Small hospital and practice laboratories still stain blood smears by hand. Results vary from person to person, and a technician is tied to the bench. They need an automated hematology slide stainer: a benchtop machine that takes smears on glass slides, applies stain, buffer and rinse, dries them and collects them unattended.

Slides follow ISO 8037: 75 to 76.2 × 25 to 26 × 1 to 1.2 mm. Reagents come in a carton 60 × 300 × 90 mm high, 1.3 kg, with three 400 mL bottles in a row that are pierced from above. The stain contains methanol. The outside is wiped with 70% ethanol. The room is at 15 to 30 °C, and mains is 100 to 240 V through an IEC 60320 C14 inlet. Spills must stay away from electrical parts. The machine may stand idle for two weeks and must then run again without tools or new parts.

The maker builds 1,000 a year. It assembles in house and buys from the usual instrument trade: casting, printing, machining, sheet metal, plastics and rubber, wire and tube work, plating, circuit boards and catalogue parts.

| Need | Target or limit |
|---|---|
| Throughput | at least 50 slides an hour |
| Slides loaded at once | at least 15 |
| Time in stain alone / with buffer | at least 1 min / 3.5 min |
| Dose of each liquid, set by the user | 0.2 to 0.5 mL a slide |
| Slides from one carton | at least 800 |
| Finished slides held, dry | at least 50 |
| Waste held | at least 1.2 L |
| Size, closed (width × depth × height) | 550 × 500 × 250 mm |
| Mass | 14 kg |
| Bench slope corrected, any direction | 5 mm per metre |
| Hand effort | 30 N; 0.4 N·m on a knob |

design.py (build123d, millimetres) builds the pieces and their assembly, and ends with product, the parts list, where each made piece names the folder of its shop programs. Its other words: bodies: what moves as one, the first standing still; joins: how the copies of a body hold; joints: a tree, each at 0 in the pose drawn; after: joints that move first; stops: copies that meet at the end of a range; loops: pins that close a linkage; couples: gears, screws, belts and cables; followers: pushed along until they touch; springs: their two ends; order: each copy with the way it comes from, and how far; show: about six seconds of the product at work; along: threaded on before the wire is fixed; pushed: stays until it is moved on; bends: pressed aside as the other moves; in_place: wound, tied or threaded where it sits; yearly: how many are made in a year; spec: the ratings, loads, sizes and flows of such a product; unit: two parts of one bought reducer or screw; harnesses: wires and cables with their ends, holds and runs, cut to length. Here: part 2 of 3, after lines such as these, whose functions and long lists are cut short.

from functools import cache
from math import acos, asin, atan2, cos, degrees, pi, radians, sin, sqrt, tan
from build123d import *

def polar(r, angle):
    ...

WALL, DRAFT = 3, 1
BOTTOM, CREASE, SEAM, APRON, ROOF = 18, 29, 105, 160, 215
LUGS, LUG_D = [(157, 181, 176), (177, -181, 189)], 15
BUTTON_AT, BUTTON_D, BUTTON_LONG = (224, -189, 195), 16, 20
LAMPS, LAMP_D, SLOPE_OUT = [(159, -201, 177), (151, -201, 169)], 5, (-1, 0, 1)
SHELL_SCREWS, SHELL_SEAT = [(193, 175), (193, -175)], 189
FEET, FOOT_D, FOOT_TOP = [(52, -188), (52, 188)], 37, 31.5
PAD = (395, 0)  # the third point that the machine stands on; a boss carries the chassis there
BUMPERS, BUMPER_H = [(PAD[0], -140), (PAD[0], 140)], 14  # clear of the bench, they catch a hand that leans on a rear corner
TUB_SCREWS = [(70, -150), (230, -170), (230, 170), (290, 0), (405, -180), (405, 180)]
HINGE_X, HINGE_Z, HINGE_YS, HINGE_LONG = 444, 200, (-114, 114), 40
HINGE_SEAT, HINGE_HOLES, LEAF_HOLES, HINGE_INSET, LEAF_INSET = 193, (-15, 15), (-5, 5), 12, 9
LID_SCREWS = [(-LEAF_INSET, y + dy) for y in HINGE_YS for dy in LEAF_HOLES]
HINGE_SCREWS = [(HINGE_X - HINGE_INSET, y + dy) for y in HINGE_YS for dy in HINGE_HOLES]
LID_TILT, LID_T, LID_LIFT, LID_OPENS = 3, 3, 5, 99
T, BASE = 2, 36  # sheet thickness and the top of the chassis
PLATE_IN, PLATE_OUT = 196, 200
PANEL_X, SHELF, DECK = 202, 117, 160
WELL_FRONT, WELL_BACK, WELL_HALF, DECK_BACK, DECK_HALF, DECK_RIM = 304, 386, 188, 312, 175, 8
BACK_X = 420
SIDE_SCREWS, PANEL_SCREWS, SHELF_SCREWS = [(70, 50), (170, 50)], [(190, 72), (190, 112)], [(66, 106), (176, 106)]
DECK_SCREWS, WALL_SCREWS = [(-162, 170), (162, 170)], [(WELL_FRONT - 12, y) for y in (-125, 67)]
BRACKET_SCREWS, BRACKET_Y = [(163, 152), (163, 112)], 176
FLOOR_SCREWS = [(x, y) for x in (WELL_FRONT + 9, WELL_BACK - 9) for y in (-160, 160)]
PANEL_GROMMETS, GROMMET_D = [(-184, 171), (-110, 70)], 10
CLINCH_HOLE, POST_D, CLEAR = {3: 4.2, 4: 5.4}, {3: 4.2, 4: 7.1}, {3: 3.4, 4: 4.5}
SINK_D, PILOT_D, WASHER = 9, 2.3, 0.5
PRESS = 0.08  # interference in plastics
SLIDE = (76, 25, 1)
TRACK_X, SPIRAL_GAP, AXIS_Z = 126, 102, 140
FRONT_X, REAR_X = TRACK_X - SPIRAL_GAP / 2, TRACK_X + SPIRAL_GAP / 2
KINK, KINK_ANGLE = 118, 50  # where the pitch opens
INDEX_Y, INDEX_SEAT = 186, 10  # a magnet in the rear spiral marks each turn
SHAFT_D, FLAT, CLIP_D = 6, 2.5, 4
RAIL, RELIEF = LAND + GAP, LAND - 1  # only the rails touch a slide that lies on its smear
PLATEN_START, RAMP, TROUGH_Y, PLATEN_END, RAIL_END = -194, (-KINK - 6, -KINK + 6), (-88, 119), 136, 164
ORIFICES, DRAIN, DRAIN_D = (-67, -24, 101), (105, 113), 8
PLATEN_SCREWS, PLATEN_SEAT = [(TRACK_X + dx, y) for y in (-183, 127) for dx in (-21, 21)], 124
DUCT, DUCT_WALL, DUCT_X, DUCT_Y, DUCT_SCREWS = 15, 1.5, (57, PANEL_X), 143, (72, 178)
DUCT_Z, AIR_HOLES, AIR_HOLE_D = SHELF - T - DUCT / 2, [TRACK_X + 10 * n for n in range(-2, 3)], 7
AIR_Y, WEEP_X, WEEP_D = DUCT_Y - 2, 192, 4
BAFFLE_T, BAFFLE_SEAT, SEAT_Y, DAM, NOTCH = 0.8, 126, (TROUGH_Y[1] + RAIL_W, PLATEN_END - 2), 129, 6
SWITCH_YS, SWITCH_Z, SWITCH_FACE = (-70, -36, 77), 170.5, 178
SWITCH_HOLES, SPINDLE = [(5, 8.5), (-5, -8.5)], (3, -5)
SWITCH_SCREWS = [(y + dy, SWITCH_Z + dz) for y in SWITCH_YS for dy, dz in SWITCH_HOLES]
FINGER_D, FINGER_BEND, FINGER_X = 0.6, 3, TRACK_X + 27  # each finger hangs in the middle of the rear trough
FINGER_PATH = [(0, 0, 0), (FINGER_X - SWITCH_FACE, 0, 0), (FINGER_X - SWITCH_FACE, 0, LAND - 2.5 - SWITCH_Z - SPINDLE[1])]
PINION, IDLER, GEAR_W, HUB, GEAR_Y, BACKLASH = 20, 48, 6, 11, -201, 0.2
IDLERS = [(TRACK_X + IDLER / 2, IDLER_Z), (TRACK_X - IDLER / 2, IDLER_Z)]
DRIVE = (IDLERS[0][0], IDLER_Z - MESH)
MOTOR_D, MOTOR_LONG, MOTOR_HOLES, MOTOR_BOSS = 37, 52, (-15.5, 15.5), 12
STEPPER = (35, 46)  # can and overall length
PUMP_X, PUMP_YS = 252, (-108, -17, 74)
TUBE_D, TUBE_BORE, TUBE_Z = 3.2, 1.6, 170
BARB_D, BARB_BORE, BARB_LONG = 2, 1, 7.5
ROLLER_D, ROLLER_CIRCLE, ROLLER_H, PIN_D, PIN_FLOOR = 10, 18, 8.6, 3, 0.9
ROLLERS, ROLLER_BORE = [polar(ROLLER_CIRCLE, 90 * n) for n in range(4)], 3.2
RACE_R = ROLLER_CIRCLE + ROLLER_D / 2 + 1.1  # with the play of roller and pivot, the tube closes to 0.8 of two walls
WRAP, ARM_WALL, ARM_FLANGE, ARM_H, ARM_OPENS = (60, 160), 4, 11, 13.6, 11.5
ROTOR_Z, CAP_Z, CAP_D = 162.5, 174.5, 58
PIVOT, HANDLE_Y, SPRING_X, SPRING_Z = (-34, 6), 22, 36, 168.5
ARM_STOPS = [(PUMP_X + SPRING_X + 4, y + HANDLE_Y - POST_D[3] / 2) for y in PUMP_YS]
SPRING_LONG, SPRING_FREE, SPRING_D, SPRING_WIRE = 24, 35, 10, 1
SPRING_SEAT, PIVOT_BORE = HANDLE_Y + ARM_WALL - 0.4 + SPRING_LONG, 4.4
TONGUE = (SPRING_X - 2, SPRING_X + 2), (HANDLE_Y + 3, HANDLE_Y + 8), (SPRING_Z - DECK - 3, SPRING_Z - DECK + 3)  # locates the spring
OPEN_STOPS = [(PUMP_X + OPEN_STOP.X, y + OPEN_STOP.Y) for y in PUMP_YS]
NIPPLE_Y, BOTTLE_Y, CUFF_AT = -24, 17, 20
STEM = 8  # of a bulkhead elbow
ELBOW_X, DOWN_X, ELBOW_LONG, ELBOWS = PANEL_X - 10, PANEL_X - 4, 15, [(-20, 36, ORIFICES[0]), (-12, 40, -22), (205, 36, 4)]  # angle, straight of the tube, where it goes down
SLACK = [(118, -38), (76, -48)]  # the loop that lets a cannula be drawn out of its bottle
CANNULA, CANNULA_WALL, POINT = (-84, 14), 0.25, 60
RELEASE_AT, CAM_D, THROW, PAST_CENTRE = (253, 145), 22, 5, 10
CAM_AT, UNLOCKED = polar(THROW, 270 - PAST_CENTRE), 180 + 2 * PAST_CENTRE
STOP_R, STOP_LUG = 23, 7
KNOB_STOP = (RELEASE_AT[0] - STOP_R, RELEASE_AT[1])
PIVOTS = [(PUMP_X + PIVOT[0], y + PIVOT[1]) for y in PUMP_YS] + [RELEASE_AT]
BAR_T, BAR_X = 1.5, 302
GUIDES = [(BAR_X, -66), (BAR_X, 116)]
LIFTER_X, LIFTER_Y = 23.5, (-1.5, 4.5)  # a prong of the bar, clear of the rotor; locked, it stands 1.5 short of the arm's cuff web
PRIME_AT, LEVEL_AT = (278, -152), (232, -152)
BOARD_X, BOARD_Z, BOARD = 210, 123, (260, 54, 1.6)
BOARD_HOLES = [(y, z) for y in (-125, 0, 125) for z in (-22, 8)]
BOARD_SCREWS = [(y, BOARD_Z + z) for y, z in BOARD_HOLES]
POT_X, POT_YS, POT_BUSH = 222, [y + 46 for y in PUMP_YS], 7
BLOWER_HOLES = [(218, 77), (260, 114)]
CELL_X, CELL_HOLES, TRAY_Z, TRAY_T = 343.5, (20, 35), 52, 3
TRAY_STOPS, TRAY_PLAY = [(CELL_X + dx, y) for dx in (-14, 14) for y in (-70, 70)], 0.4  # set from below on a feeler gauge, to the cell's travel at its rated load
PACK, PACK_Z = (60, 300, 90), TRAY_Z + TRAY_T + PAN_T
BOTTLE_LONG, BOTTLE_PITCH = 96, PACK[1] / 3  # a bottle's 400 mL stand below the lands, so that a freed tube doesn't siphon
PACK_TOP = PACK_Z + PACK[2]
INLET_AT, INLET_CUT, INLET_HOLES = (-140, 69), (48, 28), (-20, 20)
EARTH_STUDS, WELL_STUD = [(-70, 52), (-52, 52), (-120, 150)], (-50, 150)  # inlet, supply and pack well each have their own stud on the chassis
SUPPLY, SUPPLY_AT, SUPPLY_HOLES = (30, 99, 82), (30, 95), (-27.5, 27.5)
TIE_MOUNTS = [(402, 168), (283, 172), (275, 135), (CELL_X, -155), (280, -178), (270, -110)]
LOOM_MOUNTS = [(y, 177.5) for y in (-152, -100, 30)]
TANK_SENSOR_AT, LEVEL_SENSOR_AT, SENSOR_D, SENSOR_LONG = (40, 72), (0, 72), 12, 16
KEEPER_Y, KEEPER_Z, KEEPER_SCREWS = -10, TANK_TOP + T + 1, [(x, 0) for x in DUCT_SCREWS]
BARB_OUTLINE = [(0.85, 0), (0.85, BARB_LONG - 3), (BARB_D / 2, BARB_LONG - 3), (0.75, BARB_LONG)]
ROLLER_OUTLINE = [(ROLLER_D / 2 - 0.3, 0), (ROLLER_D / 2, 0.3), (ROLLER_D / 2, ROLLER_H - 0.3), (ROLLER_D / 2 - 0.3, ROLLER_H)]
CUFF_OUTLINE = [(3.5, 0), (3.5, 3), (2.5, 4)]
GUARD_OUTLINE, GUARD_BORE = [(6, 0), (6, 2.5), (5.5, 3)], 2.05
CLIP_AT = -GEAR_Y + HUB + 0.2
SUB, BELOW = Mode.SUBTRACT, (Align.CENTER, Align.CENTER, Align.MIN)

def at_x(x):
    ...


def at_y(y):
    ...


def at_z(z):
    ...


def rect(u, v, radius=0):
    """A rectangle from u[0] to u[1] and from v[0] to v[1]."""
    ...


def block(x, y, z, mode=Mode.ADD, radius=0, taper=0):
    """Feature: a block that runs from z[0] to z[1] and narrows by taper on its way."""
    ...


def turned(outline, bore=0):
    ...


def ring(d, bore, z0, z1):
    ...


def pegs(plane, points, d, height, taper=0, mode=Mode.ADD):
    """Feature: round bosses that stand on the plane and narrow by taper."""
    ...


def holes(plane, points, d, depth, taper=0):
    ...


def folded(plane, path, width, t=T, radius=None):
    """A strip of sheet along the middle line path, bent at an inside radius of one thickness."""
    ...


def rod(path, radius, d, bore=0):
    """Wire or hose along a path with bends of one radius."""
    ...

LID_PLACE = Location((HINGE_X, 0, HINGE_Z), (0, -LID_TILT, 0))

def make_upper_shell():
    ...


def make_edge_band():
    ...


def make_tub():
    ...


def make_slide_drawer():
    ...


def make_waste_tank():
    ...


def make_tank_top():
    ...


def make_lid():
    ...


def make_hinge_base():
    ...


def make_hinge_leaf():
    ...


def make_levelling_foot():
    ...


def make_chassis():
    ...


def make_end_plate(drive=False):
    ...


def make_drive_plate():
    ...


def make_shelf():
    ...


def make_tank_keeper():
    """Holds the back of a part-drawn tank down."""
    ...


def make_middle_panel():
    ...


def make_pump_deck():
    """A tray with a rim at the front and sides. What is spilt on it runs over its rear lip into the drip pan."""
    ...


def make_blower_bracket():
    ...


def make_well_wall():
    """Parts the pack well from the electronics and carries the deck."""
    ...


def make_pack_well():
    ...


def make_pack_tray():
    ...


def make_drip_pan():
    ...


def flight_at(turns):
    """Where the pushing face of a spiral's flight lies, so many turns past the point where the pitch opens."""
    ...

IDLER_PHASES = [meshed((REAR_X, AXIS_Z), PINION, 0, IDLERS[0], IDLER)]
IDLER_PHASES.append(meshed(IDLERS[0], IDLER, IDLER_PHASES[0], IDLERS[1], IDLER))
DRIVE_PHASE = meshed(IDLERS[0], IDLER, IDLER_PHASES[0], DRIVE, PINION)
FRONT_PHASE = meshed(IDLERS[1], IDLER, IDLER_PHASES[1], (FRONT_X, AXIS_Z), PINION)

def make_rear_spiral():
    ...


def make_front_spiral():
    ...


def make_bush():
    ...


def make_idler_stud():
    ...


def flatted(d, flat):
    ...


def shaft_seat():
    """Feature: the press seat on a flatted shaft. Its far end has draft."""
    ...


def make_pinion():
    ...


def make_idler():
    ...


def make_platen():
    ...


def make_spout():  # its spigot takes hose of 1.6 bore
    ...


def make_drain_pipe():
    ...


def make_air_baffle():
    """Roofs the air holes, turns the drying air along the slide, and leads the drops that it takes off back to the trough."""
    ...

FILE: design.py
def make_air_duct():
    with BuildPart() as p:
        with BuildSketch(at_x(DUCT_X[0])):
            Rectangle(DUCT, DUCT)
            Rectangle(DUCT - 2 * DUCT_WALL, DUCT - 2 * DUCT_WALL, mode=SUB)
        extrude(amount=DUCT_X[1] - DUCT_X[0])
        holes(at_z(DUCT / 2), [(x, AIR_Y - DUCT_Y) for x in AIR_HOLES], AIR_HOLE_D, -DUCT_WALL)
        holes(at_z(-DUCT / 2), [(WEEP_X, 0)], WEEP_D, DUCT_WALL)
        holes(at_z(DUCT / 2), [(x, 0) for x in DUCT_SCREWS], PILOT_D, -DUCT_WALL)
    return p.part


def make_sensing_finger():
    return rod(FINGER_PATH, FINGER_BEND, FINGER_D)


# Pumps

def make_rotor():
    hub_top = CAP_Z - ROTOR_Z
    with BuildPart() as p:
        Cylinder(ROLLER_CIRCLE + 5, 3, align=BELOW)
        pegs(at_z(3), [(0, 0)], 10, hub_top - 3, DRAFT)
        shaft_seat()
        holes(at_z(HUB), [(0, 0)], SHAFT_D + 0.4, hub_top, -DRAFT)
        holes(at_z(PIN_FLOOR), ROLLERS, PIN_D - 0.05, 3)
    return p.part


def make_pump_cap():
    with BuildPart() as p:
        add(turned([(CAP_D / 2, 0), (CAP_D / 2 - 0.1, 2.5), (CAP_D / 2 - 5, 4)]))
        holes(at_z(4), [(0, 0)], 22, -1)
        pegs(Plane.XY, [(0, 0)], SHAFT_D, -0.5)  # seats on the end of the shaft
        Hole(CLEAR[3] / 2)
        holes(Plane.XY, ROLLERS, PIN_D + 0.1, 3.1)
    return p.part


def make_roller():
    return turned(ROLLER_OUTLINE, ROLLER_BORE)


def on_entry(along, out=0):
    """A place beside the straight on which the tube runs into the pump."""
    return Vector(polar(RACE_R - TUBE_D / 2 + out, WRAP[0])) + Vector(polar(along, WRAP[0] - 90))


def make_pump_arm():
    def band(inner, outer):
        with BuildSketch() as s:
            Circle(outer)
            Circle(inner, mode=SUB)
            Polygon((0, 0), polar(90, WRAP[0]), polar(90, WRAP[1]), align=None, mode=Mode.INTERSECT)
        return s.sketch

    def web(start, end):
        with BuildSketch() as s:
            SlotCenterPoint((Vector(start) + Vector(end)) / 2, end, ARM_WALL - 0.4)
        return s.sketch

    handle = HANDLE_Y + ARM_WALL / 2 - 0.2
    with BuildPart() as p:
        for wall in (band(RACE_R - 0.1, RACE_R + ARM_WALL), web((12.5, handle), (SPRING_X + 5.5, handle)), web(PIVOT, polar(RACE_R + 2.4, WRAP[1] - 8)),
                     web(on_entry(CUFF_AT - 1.8, -3), on_entry(CUFF_AT - 1.8, 15))):
            extrude(wall, ARM_H, taper=0.5)
        pegs(Plane.XY, [PIVOT], 10, ARM_H, 0.5)
        with BuildSketch():  # the flange that stiffens it
            add(band(RACE_R + 1, RACE_R + ARM_FLANGE))
            Polygon(on_entry(3, 3), on_entry(CUFF_AT - 2, 3), (SPRING_X - 2, handle), (15, handle + 6), align=None)
        extrude(amount=2.5)
        holes(Plane.XY, [PIVOT], PIVOT_BORE + 0.2, ARM_H, 0.5)
        with BuildSketch(at_z(TUBE_Z - DECK - TUBE_D / 2)):  # the notch for the tube, whose cuff bears on this web
            with Locations(Location(on_entry(CUFF_AT), WRAP[0])):
                Rectangle(TUBE_D + 0.2, 12)
        extrude(amount=10, taper=-DRAFT, mode=SUB)
        block(*TONGUE, taper=DRAFT)
    return p.part


def make_arm_spring():
    return ring(SPRING_D, SPRING_D - 2 * SPRING_WIRE, 0, SPRING_LONG)


def make_release_bar():
    """Carries the three springs, and three prongs that lift the arms off their tubes. The knob's eccentric slides it by its window."""
    x, y = RELEASE_AT[0], RELEASE_AT[1] + CAM_AT[1]
    low = DECK + BAR_T / 2
    with BuildPart() as p:
        with BuildSketch(at_z(DECK)):
            add(rect((BAR_X - 6, BAR_X + 6), (PUMP_YS[0] + LIFTER_Y[0] - 2, y + 17), 2))
            add(rect((x - 19, x + 23), (y - 18, y + 17), 4))
            add(rect((x, BAR_X), (y + 6, y + 17)))
            add(rect((x - 13, x + 17), (y - CAM_D / 2, y + CAM_D / 2 + 0.5), 2), mode=SUB)
            for pump in PUMP_YS:
                add(rect((PUMP_X + SPRING_X - 7, BAR_X), (pump + SPRING_SEAT + 8, pump + SPRING_SEAT + 16)))
                add(rect((PUMP_X + LIFTER_X, BAR_X), (pump + LIFTER_Y[0], pump + LIFTER_Y[1])))
            with Locations(*[(gx, gy - THROW) for gx, gy in GUIDES]):
                SlotCenterToCenter(2 * THROW + 2, POST_D[3] + 0.4, rotation=90, mode=SUB)
        extrude(amount=BAR_T)
        for pump in PUMP_YS:
            tab = pump + SPRING_SEAT + BAR_T / 2
            add(folded(at_x(PUMP_X + SPRING_X - 7), [(tab, SPRING_Z + 6), (tab, low), (tab + 10, low)], 13, BAR_T))
            holes(at_y(tab + BAR_T), [(PUMP_X + SPRING_X, SPRING_Z)], POST_D[3], 2 * BAR_T)
    return p.part


def make_release_knob():
    with BuildPart() as p:
        pegs(at_z(5), [(0, 0)], 32, 2.5, DRAFT)
        aside = degrees(asin((STOP_LUG + POST_D[3]) / 2 / STOP_R))
        for angle in (180 + aside, 180 - aside - UNLOCKED):  # two lugs meet the post, each just past a dead centre
            extrude(at_z(5) * Rot(0, 0, angle) * rect((10, STOP_R + 3), (-STOP_LUG / 2, STOP_LUG / 2), 1), 2.5)
        pegs(at_z(5), [CAM_AT], CAM_D + 0.06, -5, 0.5)
        with BuildSketch(at_z(7.5)):
            SlotOverall(30, 3.5)
        extrude(amount=12, taper=DRAFT)
        pegs(at_z(7.5), [(0, 0)], 11, 12, DRAFT)
        with BuildSketch() as coring:
            with Locations(CAM_AT):
                Circle(CAM_D / 2 - 2.5)
            Circle(4.7, mode=SUB)
            fillet(coring.vertices().sort_by(Axis.Y)[-2:], 1)
        extrude(amount=5, taper=DRAFT, mode=SUB)
        holes(Plane.XY, [(0, 0)], PIVOT_BORE + 0.2, ARM_H, 0.5)
        holes(at_z(ARM_H), [(0, 0)], 7, 10, -DRAFT)
    return p.part


def make_volume_knob():
    with BuildPart() as p:
        add(turned([(7.5, 0), (7.4, 3.5), (5.4, 4.2), (5.1, 19.5), (4.5, 20)]))  # its skirt covers the potentiometer's nut
        extrude(flatted(SHAFT_D - PRESS, 1.5), 17.5, mode=SUB)
        holes(Plane.XY, [(0, 0)], POT_BUSH + 0.7, 10.5, DRAFT)
        holes(Plane.XY, [(0, 0)], 12.3, 2.2, DRAFT)
        block((2.7, 3.7), (-1.6, 1.6), (10, 17.5), SUB, taper=DRAFT)
        block((1, 6), (-0.5, 0.5), (19.5, 21), SUB)
    return p.part


def make_cuff():
    return turned(CUFF_OUTLINE, TUBE_D)


def make_guard():
    return turned(GUARD_OUTLINE, GUARD_BORE)


def make_cannula():
    with BuildPart() as p:
        add(ring(BARB_D, BARB_D - 2 * CANNULA_WALL, CANNULA[0] - 5, CANNULA[1]))
        split(bisect_by=Plane((0, 0, CANNULA[0]), z_dir=(-sin(radians(POINT)), 0, cos(radians(POINT)))))
    return p.part


def make_pump_tube():
    r = RACE_R - TUBE_D / 2
    leaves = Vector(polar(r, WRAP[1]))
    clear = leaves + polar(14, WRAP[1] + 90)
    bottle = Vector(CELL_X - PUMP_X, BOTTLE_Y)
    start = bottle + (0, 0, PACK_TOP + CANNULA[1] - BARB_LONG - TUBE_Z)
    with BuildPart() as p:
        with BuildLine() as line:
            FilletPolyline(start, bottle, *SLACK, on_entry(CUFF_AT + 22), on_entry(0), radius=10)
            CenterArc((0, 0), r, WRAP[0], WRAP[1] - WRAP[0])
            FilletPolyline(leaves, clear, (clear.X, NIPPLE_Y), (PANEL_X + STEM - PUMP_X, NIPPLE_Y), radius=7)
        with BuildSketch(Plane(start)):
            Circle(TUBE_D / 2)
            Circle(TUBE_BORE / 2, mode=SUB)
        sweep(path=line.wire())
    return p.part


def make_platen_tube(n):
    """From an elbow on the middle panel, down behind the rear spiral and under the shelf to its spout."""
    y, (angle, reach, down_y) = PUMP_YS[n] + NIPPLE_Y, ELBOWS[n]
    ends = [(ELBOW_X, y + dy, TUBE_Z + dz) for dy, dz in (polar(ELBOW_LONG, angle), polar(reach, angle))]
    low = SHELF - 21
    return rod([*ends, (DOWN_X, down_y, AXIS_Z + 6), (DOWN_X, down_y, low), (TRACK_X, ORIFICES[n], low), (TRACK_X, ORIFICES[n], SHELF - T)], 7, TUBE_D, TUBE_BORE)


def make_control_board():
    with BuildPart() as p:
        with BuildSketch():
            Rectangle(*BOARD[:2])
            with Locations(*BOARD_HOLES):
                Circle(3.2 / 2, mode=SUB)
        extrude(amount=BOARD[2])
    return p.part


# Bought parts

def make_screw(d, length, head_d, head_h, point=0.12):
    """Pan head with a cross recess."""
    with BuildPart() as p:
        add(turned([(d / 2 - min(point, 0.4) * d, -length), (d / 2, point * d - length), (d / 2, 0), (head_d / 2, 0), (head_d / 2, head_h)]))
        fillet(p.edges().sort_by(Axis.Z)[-1], 0.55 * head_h)
        with BuildSketch(at_z(head_h)):
            Rectangle(d, d / 5)
            Rectangle(d / 5, d)
        extrude(amount=-0.6 * head_h, mode=SUB)
    return p.part


@cache
def m3(length):
    return make_screw(3, length, 5.6, 2.4)


def socket_screw(outline, key):
    with BuildPart() as p:
        add(turned(outline))
        with BuildSketch(at_z(outline[-1][1])):
            RegularPolygon(key / 2, 6, major_radius=False)
        extrude(amount=-1.3, mode=SUB)
    return p.part


def make_nut(d, flats, height):
    with BuildPart() as p:
        with BuildSketch():
            RegularPolygon(flats / 2, 6, major_radius=False)
            Circle(d / 2, mode=SUB)
        extrude(amount=height)
    return p.part


@cache
def clinch_nut(d):
    body, height = {3: (6.3, 1.5), 4: (7.9, 2)}[d]
    return turned([(CLINCH_HOLE[d] / 2, -0.9), (CLINCH_HOLE[d] / 2, 0), (body / 2, 0), (body / 2, height)], d)


@cache
def standoff(length):
    return ring(POST_D[3], 3, 0, length)


def make_clip():
    with BuildPart() as p:
        add(ring(9, CLIP_D, 0, 0.7))
        block((0, 5), (-1.6, 1.6), (0, 1), SUB)
    return p.part


def make_gear_motor(can=32, length=MOTOR_LONG):
    with BuildPart() as p:
        add(turned([(can / 2, -length), (can / 2, -24), (MOTOR_D / 2, -24), (MOTOR_D / 2, 0), (MOTOR_BOSS / 2, 0), (MOTOR_BOSS / 2, 4)]))
        holes(at_z(4), [(0, 0)], SHAFT_D + 0.06, -16)
        holes(Plane.XY, [(dx, 0) for dx in MOTOR_HOLES], 3, -7)
    return p.part


def make_motor_shaft():
    with BuildPart() as p:
        pegs(at_z(-12), [(0, 0)], SHAFT_D, 28)
        block((FLAT, 5), (-5, 5), (ROTOR_Z - DECK + T, 16), SUB)
        holes(at_z(16), [(0, 0)], 3, -8)
    return p.part


def make_finger_switch():
    with BuildPart() as p:
        with BuildSketch():
            RectangleRounded(18, 25, 4)
            with Locations(*SWITCH_HOLES):
                Circle(1.6, mode=SUB)
        extrude(amount=10)
        pegs(Plane.XY, [SPINDLE], 7, -1)
        holes(at_z(-1), [SPINDLE], 4.06, 8)
    return p.part


def make_switch_spindle():
    with BuildPart() as p:
        pegs(at_z(-5), [(0, 0)], 4, 12)
        holes(at_z(-5), [(0, 0)], FINGER_D + 0.05, 5)
    return p.part


def make_elbow():
    """A bulkhead fitting in one piece, with an M6 stem. Both barbs take hose of 1.6 bore."""
    with BuildPart() as p:
        block((-4.5, 6), (-4.5, 4.5), (-13, 0), radius=2)
        pegs(Plane.XY, [(0, 0)], 6, STEM)
        outlet = Plane((0, 0, ELBOW_X - PANEL_X), z_dir=(1, 0, 0))
        add(outlet * turned([(2.9, 0), (2.9, ELBOW_LONG - 4), (2.5, ELBOW_LONG - 4), (2.5, ELBOW_LONG)]))
        add([face * turned(BARB_OUTLINE) for face in (at_z(STEM), outlet.offset(ELBOW_LONG))])
        for face in (at_z(ELBOW_X - PANEL_X - 1), outlet.offset(-1)):
            holes(face, [(0, 0)], BARB_BORE, 30)
        holes(Plane.XY, [(0, 0)], 1.5, ELBOW_X - PANEL_X - 1)
    return p.part


def make_duct_plug():
    with BuildPart() as p:
        Box(DUCT, DUCT, 2, align=BELOW)
        block(*2 * [(DUCT_WALL - DUCT / 2, DUCT / 2 - DUCT_WALL)], (0, -9))
    return p.part


def make_button_body():
    with BuildPart() as p:
        add(turned([(7, -BUTTON_LONG), (7, -12), (BUTTON_D / 2, -12), (BUTTON_D / 2, 0), (9.5, 0), (9.5, 0.8), (8, 1.8)]))
        holes(at_z(1.8), [(0, 0)], 12.1, -7.5)
    return p.part


def make_button_cap():
    return turned([(6, -4.2), (6, 1.8), (5.5, 2.2)])


def make_lamp():
    return turned([(LAMP_D / 2 - 0.05, -6), (LAMP_D / 2 - 0.05, 0), (3, 0), (2.8, 0.8), (1.6, 1.6)])


def make_potentiometer():
    with BuildPart() as p:
        add(turned([(6.5, -12), (6.5, 0), (POT_BUSH / 2, 0), (POT_BUSH / 2, 7)]))
        holes(at_z(7), [(0, 0)], SHAFT_D + 0.06, -13)
    return p.part


def make_pot_shaft():
    with BuildPart() as p:
        pegs(at_z(-6), [(0, 0)], SHAFT_D, 26)
        block((1.5, 5), (-5, 5), (10, 20), SUB)
    return p.part


def make_blower():
    x, z = [sum(v) / 2 for v in zip(*BLOWER_HOLES)]
    with BuildPart() as p:
        with BuildSketch(at_y(DUCT_Y + 8)):
            with Locations((x, z)):
                Circle(24)
            add(rect((PANEL_X + T, x), (DUCT_Z - 10, DUCT_Z + 10)))
            SlotCenterPoint((x, z), BLOWER_HOLES[0], 8)
            with Locations(*BLOWER_HOLES):
                Circle(CLEAR[3] / 2, mode=SUB)
        extrude(amount=15)
        holes(at_y(DUCT_Y + 8), [(x, z)], 32, 13.5)
        block((PANEL_X, x), (DUCT_Y - 5.5, DUCT_Y + 6.5), (DUCT_Z - 7, DUCT_Z + 7), SUB)
    return p.part


def make_load_cell():
    with BuildPart() as p:
        block((-6.5, 6.5), (-40, 40), (2, 14))
        block((-6.5, 6.5), (-40, -15), (0, 2))
        block((-6.5, 6.5), (15, 40), (14, TRAY_Z - BASE))
        holes(at_x(-7), [(-4, 8), (4, 8)], 9.5, 14)
        holes(Plane.XY, [(0, side * y) for y in CELL_HOLES for side in (-1, 1)], 4, 16)
    return p.part


def make_supply():
    with BuildPart() as p:
        Box(*SUPPLY, align=(Align.MAX, Align.CENTER, Align.CENTER))
        holes(Plane.YZ, [(dy, 0) for dy in SUPPLY_HOLES], 3, -6)
    return p.part


def make_inlet():
    """IEC 60320 C14 inlet with fuse drawer and rocker; its pins face +z."""
    w, h = INLET_CUT[0] / 2 - 0.2, INLET_CUT[1] / 2 - 0.2
    with BuildPart() as p:
        block((-w, w), (-h, h), (-26, 0), radius=1)
        block((-w - 2, w + 2), (-h - 2, h + 2), (0, 3), radius=2)
        block((-6, 6), (INLET_HOLES[0] - 4, INLET_HOLES[1] + 4), (0, 3), radius=4)
        holes(Plane.XY, [(0, dz) for dz in INLET_HOLES], CLEAR[3], 3)
        block((-22, -5), (-12.2, 12.2), (-14, 3), SUB, 3)
        for x, y, top in ((-15.5, -7, -2), (-15.5, 7, -2), (-11.5, 0, 1)):
            block((x - 2, x + 2), (y - 1, y + 1), (-14, top))
        block((-2, 8), (-12, 12), (3, 4))
        block((11, 21), (-9, 9), (3, 6), taper=10)
    return p.part


def make_sensor(nose=T - 0.3):
    return turned([(SENSOR_D / 2, -nose), (SENSOR_D / 2, 0), (9, 0), (9, 2), (5, 2), (5, SENSOR_LONG)])


def make_grommet():
    return turned([(7, -1.5), (7, 0), (GROMMET_D / 2, 0), (GROMMET_D / 2, T), (7, T), (7, T + 1.5)], 7)


def make_tie_mount():
    with BuildPart() as p:
        Box(12.5, 12.5, 1.2, align=BELOW)
        Box(6, 6, 3.5, align=BELOW)
        block((-4, 4), (-1.5, 1.5), (1.2, 2.6), SUB)
        block((-1.5, 1.5), (-4, 4), (1.2, 2.6), SUB)
    return p.part


def make_level():
    return turned([(10, 0), (10, 9), (8, 9), (8, 8.5), (3.5, 9), (3.5, 8.7), (3, 8.7), (3, 9)])


def make_reagent_pack():
    with BuildPart() as p:
        Box(*PACK, align=BELOW)
        fillet(p.edges().filter_by(Axis.Y), 3)
        for y, middle in zip(PUMP_YS, (-BOTTLE_PITCH, 0, BOTTLE_PITCH)):
            block((2 - PACK[0] / 2, PACK[0] / 2 - 2), (middle - BOTTLE_LONG / 2, middle + BOTTLE_LONG / 2), (2, PACK[2] - 2), SUB, 8)
            holes(at_z(PACK[2]), [(0, y + BOTTLE_Y)], BARB_D, -2)
            block((-2, 2), (y + BOTTLE_Y - 0.3, y + BOTTLE_Y + 0.3), (PACK[2] - 2, PACK[2]), SUB)  # the first stab vents the bottle
    return p.part


def make_slide():
    with BuildPart() as p:
        Box(*SLIDE, align=(Align.CENTER, Align.MIN, Align.MIN))
    return p.part


# Places

UP, DOWN, FRONT, BACK, LEFT, RIGHT = (0, 0, 1), (0, 0, -1), (-1, 0, 0), (1, 0, 0), (0, 1, 0), (0, -1, 0)
OVER = Rot(180, 0, 0)


def on(plane, points, turn=Location()):
    return [plane.location * Pos(*point) * turn for point in points]


def both_sides(y, points, turn=Location()):
    """On the right and on the left, facing outward."""
    return on(at_y(-y), points, turn) + on(at_y(y), points, OVER * turn)


def geared(y, centre, phase=0):
    return at_y(y).location * Pos(*centre) * Rot(0, 0, phase)


PUMPS = [(PUMP_X, y) for y in PUMP_YS]
SPIRALS = [(REAR_X, AXIS_Z), (FRONT_X, AXIS_Z)]
NIPPLES = [(y + NIPPLE_Y, TUBE_Z) for y in PUMP_YS]
BOTTLES = [(CELL_X, y + BOTTLE_Y) for y in PUMP_YS]
SPINDLES = [(y + SPINDLE[0], SWITCH_Z + SPINDLE[1]) for y in SWITCH_YS]
POTS = [(POT_X, y) for y in POT_YS]
EARTHS, RINGS = on(at_x(BACK_X + T), EARTH_STUDS, OVER) + on(at_x(WELL_BACK), [WELL_STUD]), 0.8  # each toothed washer bites into masked, bare metal under its ring terminal
SPRING_AT = [(PUMP_X + SPRING_X, SPRING_Z)]
PUSHES_AT = 1 + (180 + degrees(atan2(AXIS_Z - RAIL, (SPIRAL_GAP - SLIDE[0]) / 2)) - KINK_ANGLE) / 360

AT = {
    "Levelling foot": on(Plane.XY, FEET),
    "Foot insert": on(at_z(BOTTOM), FEET, OVER),
    "Rear pad": on(at_z(BOTTOM), [PAD]),
    "Corner bumper": on(at_z(BOTTOM), BUMPERS),
    "Tub screw": on(at_z(BASE - T - WALL), TUB_SCREWS, OVER),
    "Tub nut": on(at_z(BASE), TUB_SCREWS),
    "Floor screw": on(at_z(BASE + T), FLOOR_SCREWS),
    "Floor nut": on(at_z(BASE - T), FLOOR_SCREWS, OVER),
    "Cell screw": on(at_z(BASE - T), [(CELL_X, -y) for y in CELL_HOLES], OVER),
    "Tray screw": on(at_z(TRAY_Z + TRAY_T - 0.02), [(CELL_X, y) for y in CELL_HOLES]),
    "Tray post": on(at_z(BASE - T), TRAY_STOPS),
    "Tray stop": on(at_z(TRAY_Z - TRAY_PLAY - 8), TRAY_STOPS, OVER),
    "Earth stud": EARTHS,
    "Earth washer": [stud * Pos(0, 0, T) for stud in EARTHS],
    "Earth nut": [stud * Pos(0, 0, T + RINGS + WASHER) for stud in EARTHS],
    "Supply screw": on(at_x(BACK_X + T), [(SUPPLY_AT[0] + dy, SUPPLY_AT[1]) for dy in SUPPLY_HOLES]),
    "Inlet screw": on(at_x(BACK_X + T + 3), [(INLET_AT[0], INLET_AT[1] + dz) for dz in INLET_HOLES]),
    "Inlet nut": on(at_x(BACK_X), [(INLET_AT[0], INLET_AT[1] + dz) for dz in INLET_HOLES], OVER),
    "Plate screw": both_sides(PLATE_OUT + T, SIDE_SCREWS),
    "Panel screw": both_sides(PLATE_OUT + T, PANEL_SCREWS),
    "Shelf screw": both_sides(PLATE_OUT, SHELF_SCREWS),
    "Shelf nut": both_sides(PLATE_IN - T, SHELF_SCREWS, OVER),
    "Bush": both_sides(PLATE_IN, SPIRALS),
    "Pinion": [geared(GEAR_Y, *gear) for gear in ((DRIVE, DRIVE_PHASE), (SPIRALS[0], 0), (SPIRALS[1], FRONT_PHASE))],
    "Idler": [geared(GEAR_Y, *gear) for gear in zip(IDLERS, IDLER_PHASES)],
    "Idler stud": on(at_y(-PLATE_OUT), IDLERS),
    "Clip": on(at_y(HUB - GEAR_W - CLIP_AT - 0.02), IDLERS) + on(at_y(-CLIP_AT - 0.02), SPIRALS),
    "Pinion washer": on(at_y(GEAR_Y - HUB), [DRIVE]),
    "Pinion screw": on(at_y(GEAR_Y - HUB - WASHER), [DRIVE]),
    "Drive screw": on(at_y(-PLATE_OUT), [(DRIVE[0] + dx, DRIVE[1]) for dx in MOTOR_HOLES]),
    "Platen screw": on(at_z(PLATEN_SEAT), PLATEN_SCREWS[:2]) + on(at_z(BAFFLE_SEAT + BAFFLE_T), PLATEN_SCREWS[2:]),
    "Platen nut": on(at_z(SHELF - T), PLATEN_SCREWS, OVER),
    "Spout": on(at_z(SHELF), [(TRACK_X, y) for y in ORIFICES], OVER),
    "Duct screw": on(at_z(SHELF), [(x, DUCT_Y) for x in DUCT_SCREWS]),
    "Keeper screw": on(at_z(SHELF), KEEPER_SCREWS),
    "Keeper nut": on(at_z(SHELF - 2 * T), KEEPER_SCREWS, OVER),
    "Finger switch": on(at_x(SWITCH_FACE), [(y, SWITCH_Z) for y in SWITCH_YS]),
    "Switch spindle": on(at_x(SWITCH_FACE), SPINDLES),
    "Sensing finger": [Pos(SWITCH_FACE, *point) for point in SPINDLES],
    "Switch standoff": on(at_x(PANEL_X + T), SWITCH_SCREWS, OVER),
    "Switch screw": on(at_x(SWITCH_FACE), SWITCH_SCREWS, OVER),
    "Elbow nut": on(at_x(PANEL_X + 2 * T), NIPPLES),
    "Elbow": [at_x(PANEL_X).location * Pos(*point) * Rot(0, 0, elbow[0]) for point, elbow in zip(NIPPLES, ELBOWS)],
    "Grommet": on(at_x(PANEL_X), PANEL_GROMMETS),
    "Board standoff": on(at_x(PANEL_X), BOARD_SCREWS),
    "Board screw": on(at_x(BOARD_X + BOARD[2]), BOARD_SCREWS),
    "Potentiometer": on(at_z(DECK - T), POTS),
    "Pot shaft": on(at_z(DECK - T), POTS),
    "Pot nut": on(at_z(DECK), POTS),
    "Volume knob": on(at_z(DECK + 0.5), POTS),
    "Deck screw": on(at_x(PANEL_X), DECK_SCREWS, OVER),
    "Deck nut": on(at_x(PANEL_X + 2 * T), DECK_SCREWS),
    "Wall screw": on(at_z(DECK), WALL_SCREWS),
    "Wall nut": on(at_z(DECK - 2 * T), WALL_SCREWS, OVER),
    "Bracket screw": on(at_x(PANEL_X), BRACKET_SCREWS, OVER),
    "Bracket nut": on(at_x(PANEL_X + 2 * T), BRACKET_SCREWS),
    "Blower standoff": on(at_y(BRACKET_Y), BLOWER_HOLES),
    "Blower screw": on(at_y(DUCT_Y - 7), BLOWER_HOLES),
    "Pump motor": on(at_z(DECK - T), PUMPS),
    "Pump shaft": on(at_z(DECK - T), PUMPS),
    "Motor screw": on(at_z(DECK), [(x + dx, y) for x, y in PUMPS for dx in MOTOR_HOLES]),
    "Rotor": on(at_z(ROTOR_Z), PUMPS),
    "Roller pin": on(at_z(ROTOR_Z + PIN_FLOOR), [(x + dx, y + dy) for x, y in PUMPS for dx, dy in ROLLERS]),
    "Roller": on(at_z(ROTOR_Z + 3.1), [(x + dx, y + dy) for x, y in PUMPS for dx, dy in ROLLERS]),
    "Pump cap": on(at_z(CAP_Z), PUMPS),
    "Cap screw": on(at_z(CAP_Z + 3), PUMPS),
    "Pump arm": on(at_z(DECK), PUMPS),
    "Pivot": on(at_z(DECK - T), PIVOTS),
    "Pivot screw": on(at_z(DECK - T + 16), PIVOTS),
    "Arm stop": on(at_z(DECK - T), ARM_STOPS),
    "Open stop": on(at_z(DECK - T), OPEN_STOPS),
    "Knob stop": on(at_z(DECK - T), [KNOB_STOP]),

    "Arm spring": [on(at_y(y + SPRING_SEAT), SPRING_AT)[0] for y in PUMP_YS],
    "Bar pin": [on(at_y(y + SPRING_SEAT + BAR_T), SPRING_AT)[0] for y in PUMP_YS],
    "Bar guide": on(at_z(DECK - T), GUIDES),
    "Guide screw": on(at_z(DECK - T + 4), GUIDES),
    "Pump tube": on(at_z(TUBE_Z), PUMPS),
    "Cuff": on(at_z(TUBE_Z), PUMPS, Location(Plane(on_entry(CUFF_AT), z_dir=on_entry(1) - on_entry(0)))),
    "Cannula": on(at_z(PACK_TOP), BOTTLES),
    "Guard": on(at_z(PACK_TOP), BOTTLES),
    "Shell washer": on(at_z(SHELL_SEAT), SHELL_SCREWS),
    "Shell screw": on(at_z(SHELL_SEAT + WASHER), SHELL_SCREWS),
    "Shell nut": on(at_z(SHELL_SEAT - WALL - T), SHELL_SCREWS, OVER),
    "Button nut": [Pos(BUTTON_AT) * Pos(0, 0, -WALL) * OVER, Pos(*PRIME_AT, DECK - T) * OVER],
    "Tie mount": on(at_z(BASE), TIE_MOUNTS),
    "Loom mount": on(at_x(PANEL_X), LOOM_MOUNTS, OVER),
    "Cover magnet": [Pos(x, y, z - 2) for x, y, z in LUGS],
    "Hinge base": [Pos(HINGE_X, y, HINGE_Z) for y in HINGE_YS],
    "Hinge leaf": [LID_PLACE * Pos(0, y) for y in HINGE_YS],
    "Hinge screw": on(at_z(HINGE_Z - 4.5), HINGE_SCREWS),
    "Hinge nut": on(at_z(HINGE_SEAT - WALL - T), HINGE_SCREWS, OVER),
    "Lid washer": [LID_PLACE * Pos(*point, LID_LIFT + LID_T) for point in LID_SCREWS],
    "Lid screw": [LID_PLACE * Pos(*point, LID_LIFT + LID_T + WASHER) for point in LID_SCREWS],
    "Slide": [Pos(TRACK_X, 0.02 - flight_at(PUSHES_AT), RAIL)],
}


def copies(name, piece):
    return [place * piece for place in AT[name]]


if __name__ == "__main__":
    shaft, washer = make_motor_shaft(), ring(7, 3.2, 0, WASHER)
    assembly = Compound(children=[
        Location() * make_tub(),  # Tub-1
        Location() * make_upper_shell(),  # Upper shell-1
        Location() * make_edge_band(),  # Edge band-1
        LID_PLACE * make_lid(),  # Lid-1
        Location() * make_slide_drawer(),  # Slide drawer-1
        Location() * make_waste_tank(),  # Waste tank-1
        Location() * make_tank_top(),  # Tank top-1
        Location() * make_chassis(),  # Chassis-1
        at_y(PLATE_OUT).location * make_end_plate(),  # End plate-1
        at_y(-PLATE_IN).location * make_drive_plate(),  # Drive plate-1
        Location() * make_shelf(),  # Shelf-1
        Location() * make_middle_panel(),  # Middle panel-1
        Location() * make_pump_deck(),  # Pump deck-1
        Location() * make_blower_bracket(),  # Blower bracket-1
        Location() * make_tank_keeper(),  # Tank keeper-1
        Location() * make_well_wall(),  # Well wall-1
        Location() * make_pack_well(),  # Pack well-1
        Pos(CELL_X, 0, PACK_Z) * make_drip_pan(),  # Drip pan-1
        Location() * make_pack_tray(),  # Pack tray-1
        geared(0, SPIRALS[0]) * make_rear_spiral(),  # Rear spiral-1
        geared(0, SPIRALS[1], FRONT_PHASE) * make_front_spiral(),  # Front spiral-1
        Pos(TRACK_X, 0) * make_platen(),  # Platen-1
        Pos(*DRAIN, SHELF) * OVER * make_drain_pipe(),  # Drain pipe-1
        Location() * make_air_baffle(),  # Air baffle-1
        Pos(0, DUCT_Y, DUCT_Z) * make_air_duct(),  # Air duct-1
        at_x(DUCT_X[0]).location * Pos(DUCT_Y, DUCT_Z) * OVER * make_duct_plug(),  # Duct plug-1
        Location() * make_release_bar(),  # Release bar-1
        Pos(*RELEASE_AT, DECK) * make_release_knob(),  # Release knob-1
        Location() * make_platen_tube(0),  # Stain tube-1
        Location() * make_platen_tube(1),  # Buffer tube-1
        Location() * make_platen_tube(2),  # Rinse tube-1
        geared(-PLATE_IN, DRIVE) * make_gear_motor(*STEPPER),  # Conveyor motor-1
        geared(-PLATE_IN, DRIVE, DRIVE_PHASE) * shaft,  # Conveyor shaft-1
        Location() * make_blower(),  # Blower-1
        Pos(CELL_X, 0, BASE) * make_load_cell(),  # Load cell-1
        Pos(BACK_X, *SUPPLY_AT) * make_supply(),  # Power supply-1
        at_x(BACK_X + T).location * Pos(*INLET_AT) * make_inlet(),  # Mains inlet-1
        *copies("Earth stud", ring(4, 0, 0, 12)),  # Earth stud
        *copies("Earth washer", ring(8, 4.3, 0, WASHER)),  # Earth washer
        *copies("Earth nut", make_nut(4, 7, 3.2)),  # Earth nut
        at_x(BOARD_X).location * Pos(0, BOARD_Z) * make_control_board(),  # Control board-1
        at_x(PANEL_X + T).location * Pos(*TANK_SENSOR_AT) * make_sensor(),  # Tank sensor-1
        at_x(PANEL_X + T).location * Pos(*LEVEL_SENSOR_AT) * make_sensor(),  # Waste sensor-1
        at_x(PANEL_X + T).location * Pos(INDEX_Y, AXIS_Z) * make_sensor(12),  # Index sensor-1
        at_x(REAR_X + INDEX_SEAT).location * Pos(INDEX_Y, AXIS_Z) * ring(6, 0, 0, 2),  # Index magnet-1
        Pos(BUTTON_AT) * make_button_body(),  # Power switch-1
        Pos(BUTTON_AT) * make_button_cap(),  # Power button-1
        Pos(*PRIME_AT, DECK) * make_button_body(),  # Prime switch-1
        Pos(*PRIME_AT, DECK) * make_button_cap(),  # Prime button-1
        Plane(LAMPS[0], z_dir=SLOPE_OUT).location * make_lamp(),  # Stain lamp-1
        Plane(LAMPS[1], z_dir=SLOPE_OUT).location * make_lamp(),  # Waste lamp-1
        Pos(*LEVEL_AT, DECK) * make_level(),  # Bubble level-1
        Pos(CELL_X, 0, PACK_Z) * make_reagent_pack(),  # Reagent pack-1
        *copies("Levelling foot", make_levelling_foot()),  # Levelling foot
        *copies("Foot insert", ring(9, 8, -12, 0)),  # Foot insert
        *copies("Rear pad", turned([(10.5, -BOTTOM), (12.5, 0)])),  # Rear pad
        *copies("Corner bumper", turned([(10.5, -BUMPER_H), (12.5, 0)])),  # Corner bumper
        *copies("Tub screw", make_screw(4, 8, 8, 3.1)),  # Tub screw
        *copies("Tub nut", clinch_nut(4)),  # Tub nut
        *copies("Floor screw", m3(6)),  # Floor screw
        *copies("Floor nut", clinch_nut(3)),  # Floor nut
        *copies("Cell screw", make_screw(4, 10, 8, 3.1)),  # Cell screw
        *copies("Tray screw", socket_screw([(1.6, -12), (2, -11.6), (2, -2.48), (4.48, 0)], 2.5)),  # Tray screw
        *copies("Tray post", standoff(16)),  # Tray post
        *copies("Tray stop", socket_screw([(1.15, -8), (1.5, -7.6), (1.5, 0)], 1.5)),  # Tray stop
        *copies("Supply screw", m3(5)),  # Supply screw
        *copies("Inlet screw", m3(8)),  # Inlet screw
        *copies("Inlet nut", clinch_nut(3)),  # Inlet nut
        *copies("Plate screw", m3(6)),  # Plate screw
        *copies("Panel screw", m3(6)),  # Panel screw
        *copies("Shelf screw", m3(8)),  # Shelf screw
        *copies("Shelf nut", clinch_nut(3)),  # Shelf nut
        *copies("Bush", make_bush()),  # Bush
        *copies("Pinion", make_pinion()),  # Pinion
        *copies("Pinion washer", washer),  # Pinion washer
        *copies("Pinion screw", m3(6)),  # Pinion screw
        *copies("Idler", make_idler()),  # Idler
        *copies("Idler stud", make_idler_stud()),  # Idler stud
        *copies("Clip", make_clip()),  # Clip
        *copies("Drive screw", m3(8)),  # Drive screw
        *copies("Platen screw", m3(16)),  # Platen screw
        *copies("Platen nut", clinch_nut(3)),  # Platen nut
        *copies("Spout", make_spout()),  # Spout
        *copies("Duct screw", make_screw(2.9, 6.5, 5.5, 2.4, 0.8)),  # Duct screw
        *copies("Keeper screw", m3(6)),  # Keeper screw
        *copies("Keeper nut", clinch_nut(3)),  # Keeper nut
        *copies("Finger switch", make_finger_switch()),  # Finger switch
        *copies("Switch spindle", make_switch_spindle()),  # Switch spindle
        *copies("Sensing finger", make_sensing_finger()),  # Sensing finger
        *copies("Switch standoff", standoff(16)),  # Switch standoff
        *copies("Switch screw", m3(16)),  # Switch screw
        *copies("Elbow nut", make_nut(6, 10, 3)),  # Elbow nut
        *copies("Elbow", make_elbow()),  # Elbow
        *copies("Grommet", make_grommet()),  # Grommet
        *copies("Board standoff", standoff(8)),  # Board standoff
        *copies("Board screw", m3(6)),  # Board screw
        *copies("Potentiometer", make_potentiometer()),  # Potentiometer
        *copies("Pot shaft", make_pot_shaft()),  # Pot shaft
        *copies("Pot nut", make_nut(POT_BUSH, 10, 2)),  # Pot nut
        *copies("Volume knob", make_volume_knob()),  # Volume knob
        *copies("Deck screw", m3(6)),  # Deck screw
        *copies("Deck nut", clinch_nut(3)),  # Deck nut
        *copies("Wall screw", m3(6)),  # Wall screw
        *copies("Wall nut", clinch_nut(3)),  # Wall nut
        *copies("Bracket screw", m3(6)),  # Bracket screw
        *copies("Bracket nut", clinch_nut(3)),  # Bracket nut
        *copies("Blower standoff", standoff(25)),  # Blower standoff
        *copies("Blower screw", m3(20)),  # Blower screw
        *copies("Pump motor", make_gear_motor()),  # Pump motor
        *copies("Pump shaft", shaft),  # Pump shaft
        *copies("Motor screw", socket_screw([(1.15, -6), (1.5, -5.6), (1.5, 0), (2.85, 0), (2.85, 0.3), (2.3, 1), (1.2, 1.65)], 2)),  # Motor screw
        *copies("Rotor", make_rotor()),  # Rotor
        *copies("Roller pin", ring(PIN_D, 0, 0, 14)),  # Roller pin
        *copies("Roller", make_roller()),  # Roller
        *copies("Pump cap", make_pump_cap()),  # Pump cap
        *copies("Cap screw", m3(8)),  # Cap screw
        *copies("Pump arm", make_pump_arm()),  # Pump arm
        *copies("Pivot", standoff(16)),  # Pivot
        *copies("Pivot screw", m3(6)),  # Pivot screw
        *copies("Arm stop", standoff(16)),  # Arm stop
        *copies("Open stop", standoff(6)),  # Open stop
        *copies("Knob stop", standoff(10)),  # Knob stop
        *copies("Arm spring", make_arm_spring()),  # Arm spring
        *copies("Bar pin", standoff(6)),  # Bar pin
        *copies("Bar guide", standoff(4)),  # Bar guide
        *copies("Guide screw", m3(4)),  # Guide screw
        *copies("Pump tube", make_pump_tube()),  # Pump tube
        *copies("Cuff", make_cuff()),  # Cuff
        *copies("Cannula", make_cannula()),  # Cannula
        *copies("Guard", make_guard()),  # Guard
        *copies("Shell washer", washer),  # Shell washer
        *copies("Shell screw", m3(8)),  # Shell screw
        *copies("Shell nut", clinch_nut(3)),  # Shell nut
        *copies("Button nut", make_nut(BUTTON_D, 19, 3)),  # Button nut
        *copies("Tie mount", make_tie_mount()),  # Tie mount
        *copies("Loom mount", make_tie_mount()),  # Loom mount
        *copies("Cover magnet", ring(6, 0, 0, 2)),  # Cover magnet
        *copies("Hinge base", make_hinge_base()),  # Hinge base
        *copies("Hinge leaf", make_hinge_leaf()),  # Hinge leaf
        *copies("Hinge screw", m3(10)),  # Hinge screw
        *copies("Hinge nut", clinch_nut(3)),  # Hinge nut
        *copies("Lid washer", washer),  # Lid washer
        *copies("Lid screw", m3(8)),  # Lid screw
        *copies("Slide", make_slide()),  # Slide
    ])


def every(*names):
    return [f"{name}-{n + 1}" for name in names for n in range(len(AT.get(name, [0])))]


def made(material, finish, *names, **more):
    return {name: {"folder": name.lower().replace(" ", "_"), "material": material, "finish": finish, **more} for name in names}


def bought(what, *names, **more):
    return {name: {"bought": what, **more} for name in names}


def thread(male, d, start, end):
    return {"male": male, "d": d, "pitch": {3: 0.5, 4: 0.7, 6: 1, 7: 0.75, 8: 1.25, 16: 1}[d], "from": start, "to": end}


def tapped(points, z0, z1, d=3):
    return [thread(False, d, (*point, z0), (*point, z1)) for point in points]


def joined(how, host, *names):
    """The copies of each piece, shared out evenly among the copies of the host."""
    return [[copy, every(host)[n * len(every(host)) // len(every(name))], how] for name in names for n, copy in enumerate(every(name))]


def put(way, travel, *names):
    """One step a piece, all its copies at once."""
    return [{"put": [name] if name[0] == "@" else every(name), "from": way, "travel": travel} for name in names]


def put_sides(travel, name, ways=(RIGHT, LEFT)):
    half = len(every(name)) // 2
    return [{"put": some, "from": way, "travel": travel} for some, way in zip((every(name)[:half], every(name)[half:]), ways)]


def put_earth(n, way):
    return [{"put": [f"Earth {name}-{n}"], "from": way, "travel": 12} for name in ("washer", "nut")]


def put_unit(way, travel, fixed, moving):
    return [{"put": list(pair), "from": way, "travel": travel} for pair in zip(every(fixed), every(moving))]


def group(name, first, *steps):
    return {"group": name, "steps": [{"put": [first]}, *steps]}


def joint(name, kind, at, axis, travel=None, **more):
    return {"name": name, "type": kind, "on": "frame", "moves": name, "at": at, "axis": axis, **({"range": travel} if travel else {}), **more}


def act(name, moved, grip, at, by, curve):
    return {"act": name, "joint": moved, "from": curve[0][0], "to": curve[-1][0], "grip": grip, "at": at, "hold": "Tub-1", "by": by, "curve": curve, "source": "worked"}


def end(copy, by, at, out, row, pitch):
    return {"on": copy, "by": by, "at": at, "out": out, "row": row, "pitch": pitch}


def socket(n, **more):
    return {"board": "Control board-1", "ref": f"J{n}", **more}


def ties(mount, *numbers):
    return {f"tie{n}": {"tie": f"{mount}-{n}", "at": (AT[mount][n - 1] * Pos(0, 0, 5.5)).position, "along": LEFT} for n in numbers}


def lead(name, after, plug, unit, way, size, amps, nets, holds=None):
    """Wires from a socket of the board to one unit, pin to pin. nets: net and colour."""
    return {"name": name, "after": after, "ends": {"board": plug, "unit": unit}, "holds": holds or {}, "runs": [["board", *way, "unit"]],
            "wires": [[net, f"board.{pin}", f"unit.{pin}", f"{size} {colour}", amps] for pin, (net, colour) in enumerate(nets.items(), 1)]}


def motor_lead(net, after, plug, unit, *way):
    return lead(f"{net.title()} lead", after, plug | {"keyed": "label"}, unit, way, "AWG24", 0.2, {"+12V": "red", f"{net.upper()}_M": "black"})


LIQUIDS = list(enumerate(("stain", "buffer", "rinse"), 1))
PULL_OUT, DROPS_AT = 205, round(RAIL_END - SLIDE[1] / 2 + flight_at(PUSHES_AT))
PLATE_THREADS = tapped(SIDE_SCREWS + PANEL_SCREWS, 0, PLATE_OUT - PLATE_IN)
MOTOR_THREADS, SHAFT_THREAD = tapped([(dx, 0) for dx in MOTOR_HOLES], 0, -7), tapped([(0, 0)], 16, 8)
CONVEYOR_MOTOR, PUMP_MOTOR = "geared stepper motor 37 mm, unipolar 12 V 4 W, 7.5 degrees, 30:1, pull-out 0.2 N m", "gear motor 37 mm 12 V 2 W 10 rpm 0.6 N m, with leads"
HINGE, SWITCH, POT = "torque hinge 40 mm 220 N mm, stop at 99 degrees", "rotary-action microswitch 0.3 N mm, spring return", "panel-sealed potentiometer 13 mm IP67 10k, 12 N mm"
BUTTON = "push button 16 mm IP65, green ring light 12 V, momentary 3 N"
HOSE = dict(material="TPE", finish="#ece6c8 plastic", tube=TUBE_D, flexible=True)
INLET_TABS, SUPPLY_X, SUPPLY_ENDS = INLET_AT[0] + INLET_CUT[0] / 2 - 0.2, BACK_X - SUPPLY[0] / 2, [SUPPLY_AT[0] + side * SUPPLY[1] / 2 for side in (-1, 1)]
SENSOR_END, LOOM_X, LOOM_Z = PANEL_X + T + SENSOR_LONG, PANEL_X - 7, SWITCH_Z + 12.3
SHELL_PLUG = (262, -227, 122)
TOP_PANEL = [("RUN", "switch.1"), ("GND", "switch.2"), ("+12V", "switch.3"), ("RUN_LED", "switch.4"), ("+12V", "stain.1"), ("LOW_LED", "stain.2"), ("+12V", "waste.1"), ("WASTE_LED", "waste.2")]

product = {
    "name": "Platen slide stainer",
    "yearly": 1000,
    "pieces": {
        **made("PC-ABS V0", "#e9e7de plastic", "Tub", "Upper shell"),
        **made("ABS", "#a9abb3 plastic", "Edge band"),
        **made("PET", "#4f6478 tinted clear plastic", "Lid"),
        **made("HDPE", "#e9e7de plastic", "Slide drawer", "Waste tank", "Tank top", "Drip pan"),
        **made("aluminium 5052-H32", "aluminium", "Chassis", "Pump deck", "Well wall", "Pack well", "Pack tray", "Blower bracket", "Tank keeper"),
        **made("aluminium 5052-H32", "#18181a anodised aluminium", "Shelf", "Middle panel"),
        **made("aluminium 6061-T6", "#18181a anodised aluminium", "End plate", "Drive plate", threads=PLATE_THREADS),
        **made("aluminium 6061-T6", "#2c2c30 anodised aluminium", "Rear spiral", "Front spiral"),
        **made("aluminium 6063-T6", "aluminium", "Air duct"),
        **made("acetal (POM)", "black plastic", "Platen", "Drain pipe", "Release knob", "Volume knob", "Rotor"),
        **made("acetal (POM)", "white plastic", "Bush", "Idler", "Roller", "Pump cap"),
        **made("TPE", "white plastic", "Cuff"),
        **made("FR4", "green", "Control board"),
        **made("PA6", "black plastic", "Pinion"),
        **made("PBT-GF30", "black plastic", "Pump arm"),
        **made("stainless steel 316", "stainless steel", "Spout", "Cannula", "Guard"),
        **made("stainless steel 304", "stainless steel", "Air baffle", "Sensing finger", "Arm spring"),
        **made("steel DC01", "zinc steel", "Release bar"),
        **made("stainless steel 303", "stainless steel", "Idler stud"),
        **made("free-cutting steel 11SMnPb30", "zinc steel", "Levelling foot", threads=[thread(True, 8, (0, 0, 12), (0, 0, FOOT_TOP))]),
        # Pinion, cap, motor, drive, pivot and guide screws and the tray's stops are set with thread locker
        **bought("ISO7045 M3x4", "Guide screw"),
        **bought("ISO7045 M3x5", "Supply screw"),
        **bought("ISO7045 M3x6", "Floor screw", "Plate screw", "Panel screw", "Board screw", "Bracket screw", "Wall screw", "Keeper screw", "Pivot screw", "Pinion screw"),
        **bought("ISO7045 M3x6", "Deck screw", finish="blackened steel"),
        **bought("ISO7380 M3x6", "Motor screw"),
        **bought("ISO4026 M3x8", "Tray stop"),
        **bought("ISO7089 M3", "Pinion washer", "Shell washer"),
        **bought("ISO7089 M3", "Lid washer", finish="blackened steel"),
        **bought("ISO7045 M4x10", "Cell screw"),
        **bought("ISO7045 M3x8", "Inlet screw", "Shelf screw", "Drive screw", "Cap screw", "Shell screw"),
        **bought("ISO7045 M3x8", "Lid screw", finish="blackened steel"),
        **bought("ISO7045 M3x10", "Hinge screw", finish="blackened steel"),
        **bought("ISO4035 M6", "Elbow nut", material="stainless steel 316", finish="stainless steel"),
        **bought("ISO7045 M3x16", "Platen screw", "Switch screw", material="stainless steel 316", finish="stainless steel"),
        **bought("ISO7045 M3x20", "Blower screw"),
        **bought("ISO7045 M4x8", "Tub screw"),
        **bought("ISO10642 M4x12", "Tray screw"),
        **bought("TAPPING 2.9x6.5", "Duct screw"),
        **bought("CLINCH M3", "Floor nut", "Inlet nut", "Shelf nut", "Platen nut", "Keeper nut", "Bracket nut", "Deck nut", "Wall nut", "Shell nut", "Hinge nut"),
        **bought("CLINCH M4", "Tub nut"),
        **bought("STANDOFF M3x4", "Bar guide"),
        **bought("STANDOFF M3x8", "Board standoff"),
        **bought("STANDOFF M3x6", "Bar pin", "Open stop"),
        **bought("STANDOFF M3x10", "Knob stop"),
        **bought("STANDOFF M3x16", "Switch standoff", "Pivot", "Arm stop", "Tray post"),
        **bought("STANDOFF M3x25", "Blower standoff"),
        **bought("STUD M4x12", "Earth stud"),
        **bought("ISO4032 M4", "Earth nut"),
        **bought("toothed lock washer M4", "Earth washer", material="spring steel", finish="zinc steel"),
        **bought("ISO2338 3x14", "Roller pin"),
        **bought("DIN6799 4", "Clip"),
        **bought("INSERT M8x12", "Foot insert"),
        **bought("FOOT 25x18", "Rear pad"),
        **bought("FOOT 25x14", "Corner bumper"),
        **bought("MAGNET 6x2", "Cover magnet", "Index magnet"),
        **bought(CONVEYOR_MOTOR, "Conveyor motor", finish="zinc steel", grams=170, threads=MOTOR_THREADS),
        **bought(CONVEYOR_MOTOR, "Conveyor shaft", finish="steel", grams=6, threads=SHAFT_THREAD),
        **bought(PUMP_MOTOR, "Pump motor", finish="zinc steel", grams=170, threads=MOTOR_THREADS),
        **bought(PUMP_MOTOR, "Pump shaft", finish="steel", grams=6, threads=SHAFT_THREAD),
        **bought(HINGE, "Hinge base", finish="black paint", material="zinc"),
        **bought(HINGE, "Hinge leaf", finish="black paint", material="zinc", threads=tapped([(-LEAF_INSET, y) for y in LEAF_HOLES], LID_LIFT, 1)),
        **bought(SWITCH, "Finger switch", finish="black plastic", grams=8),
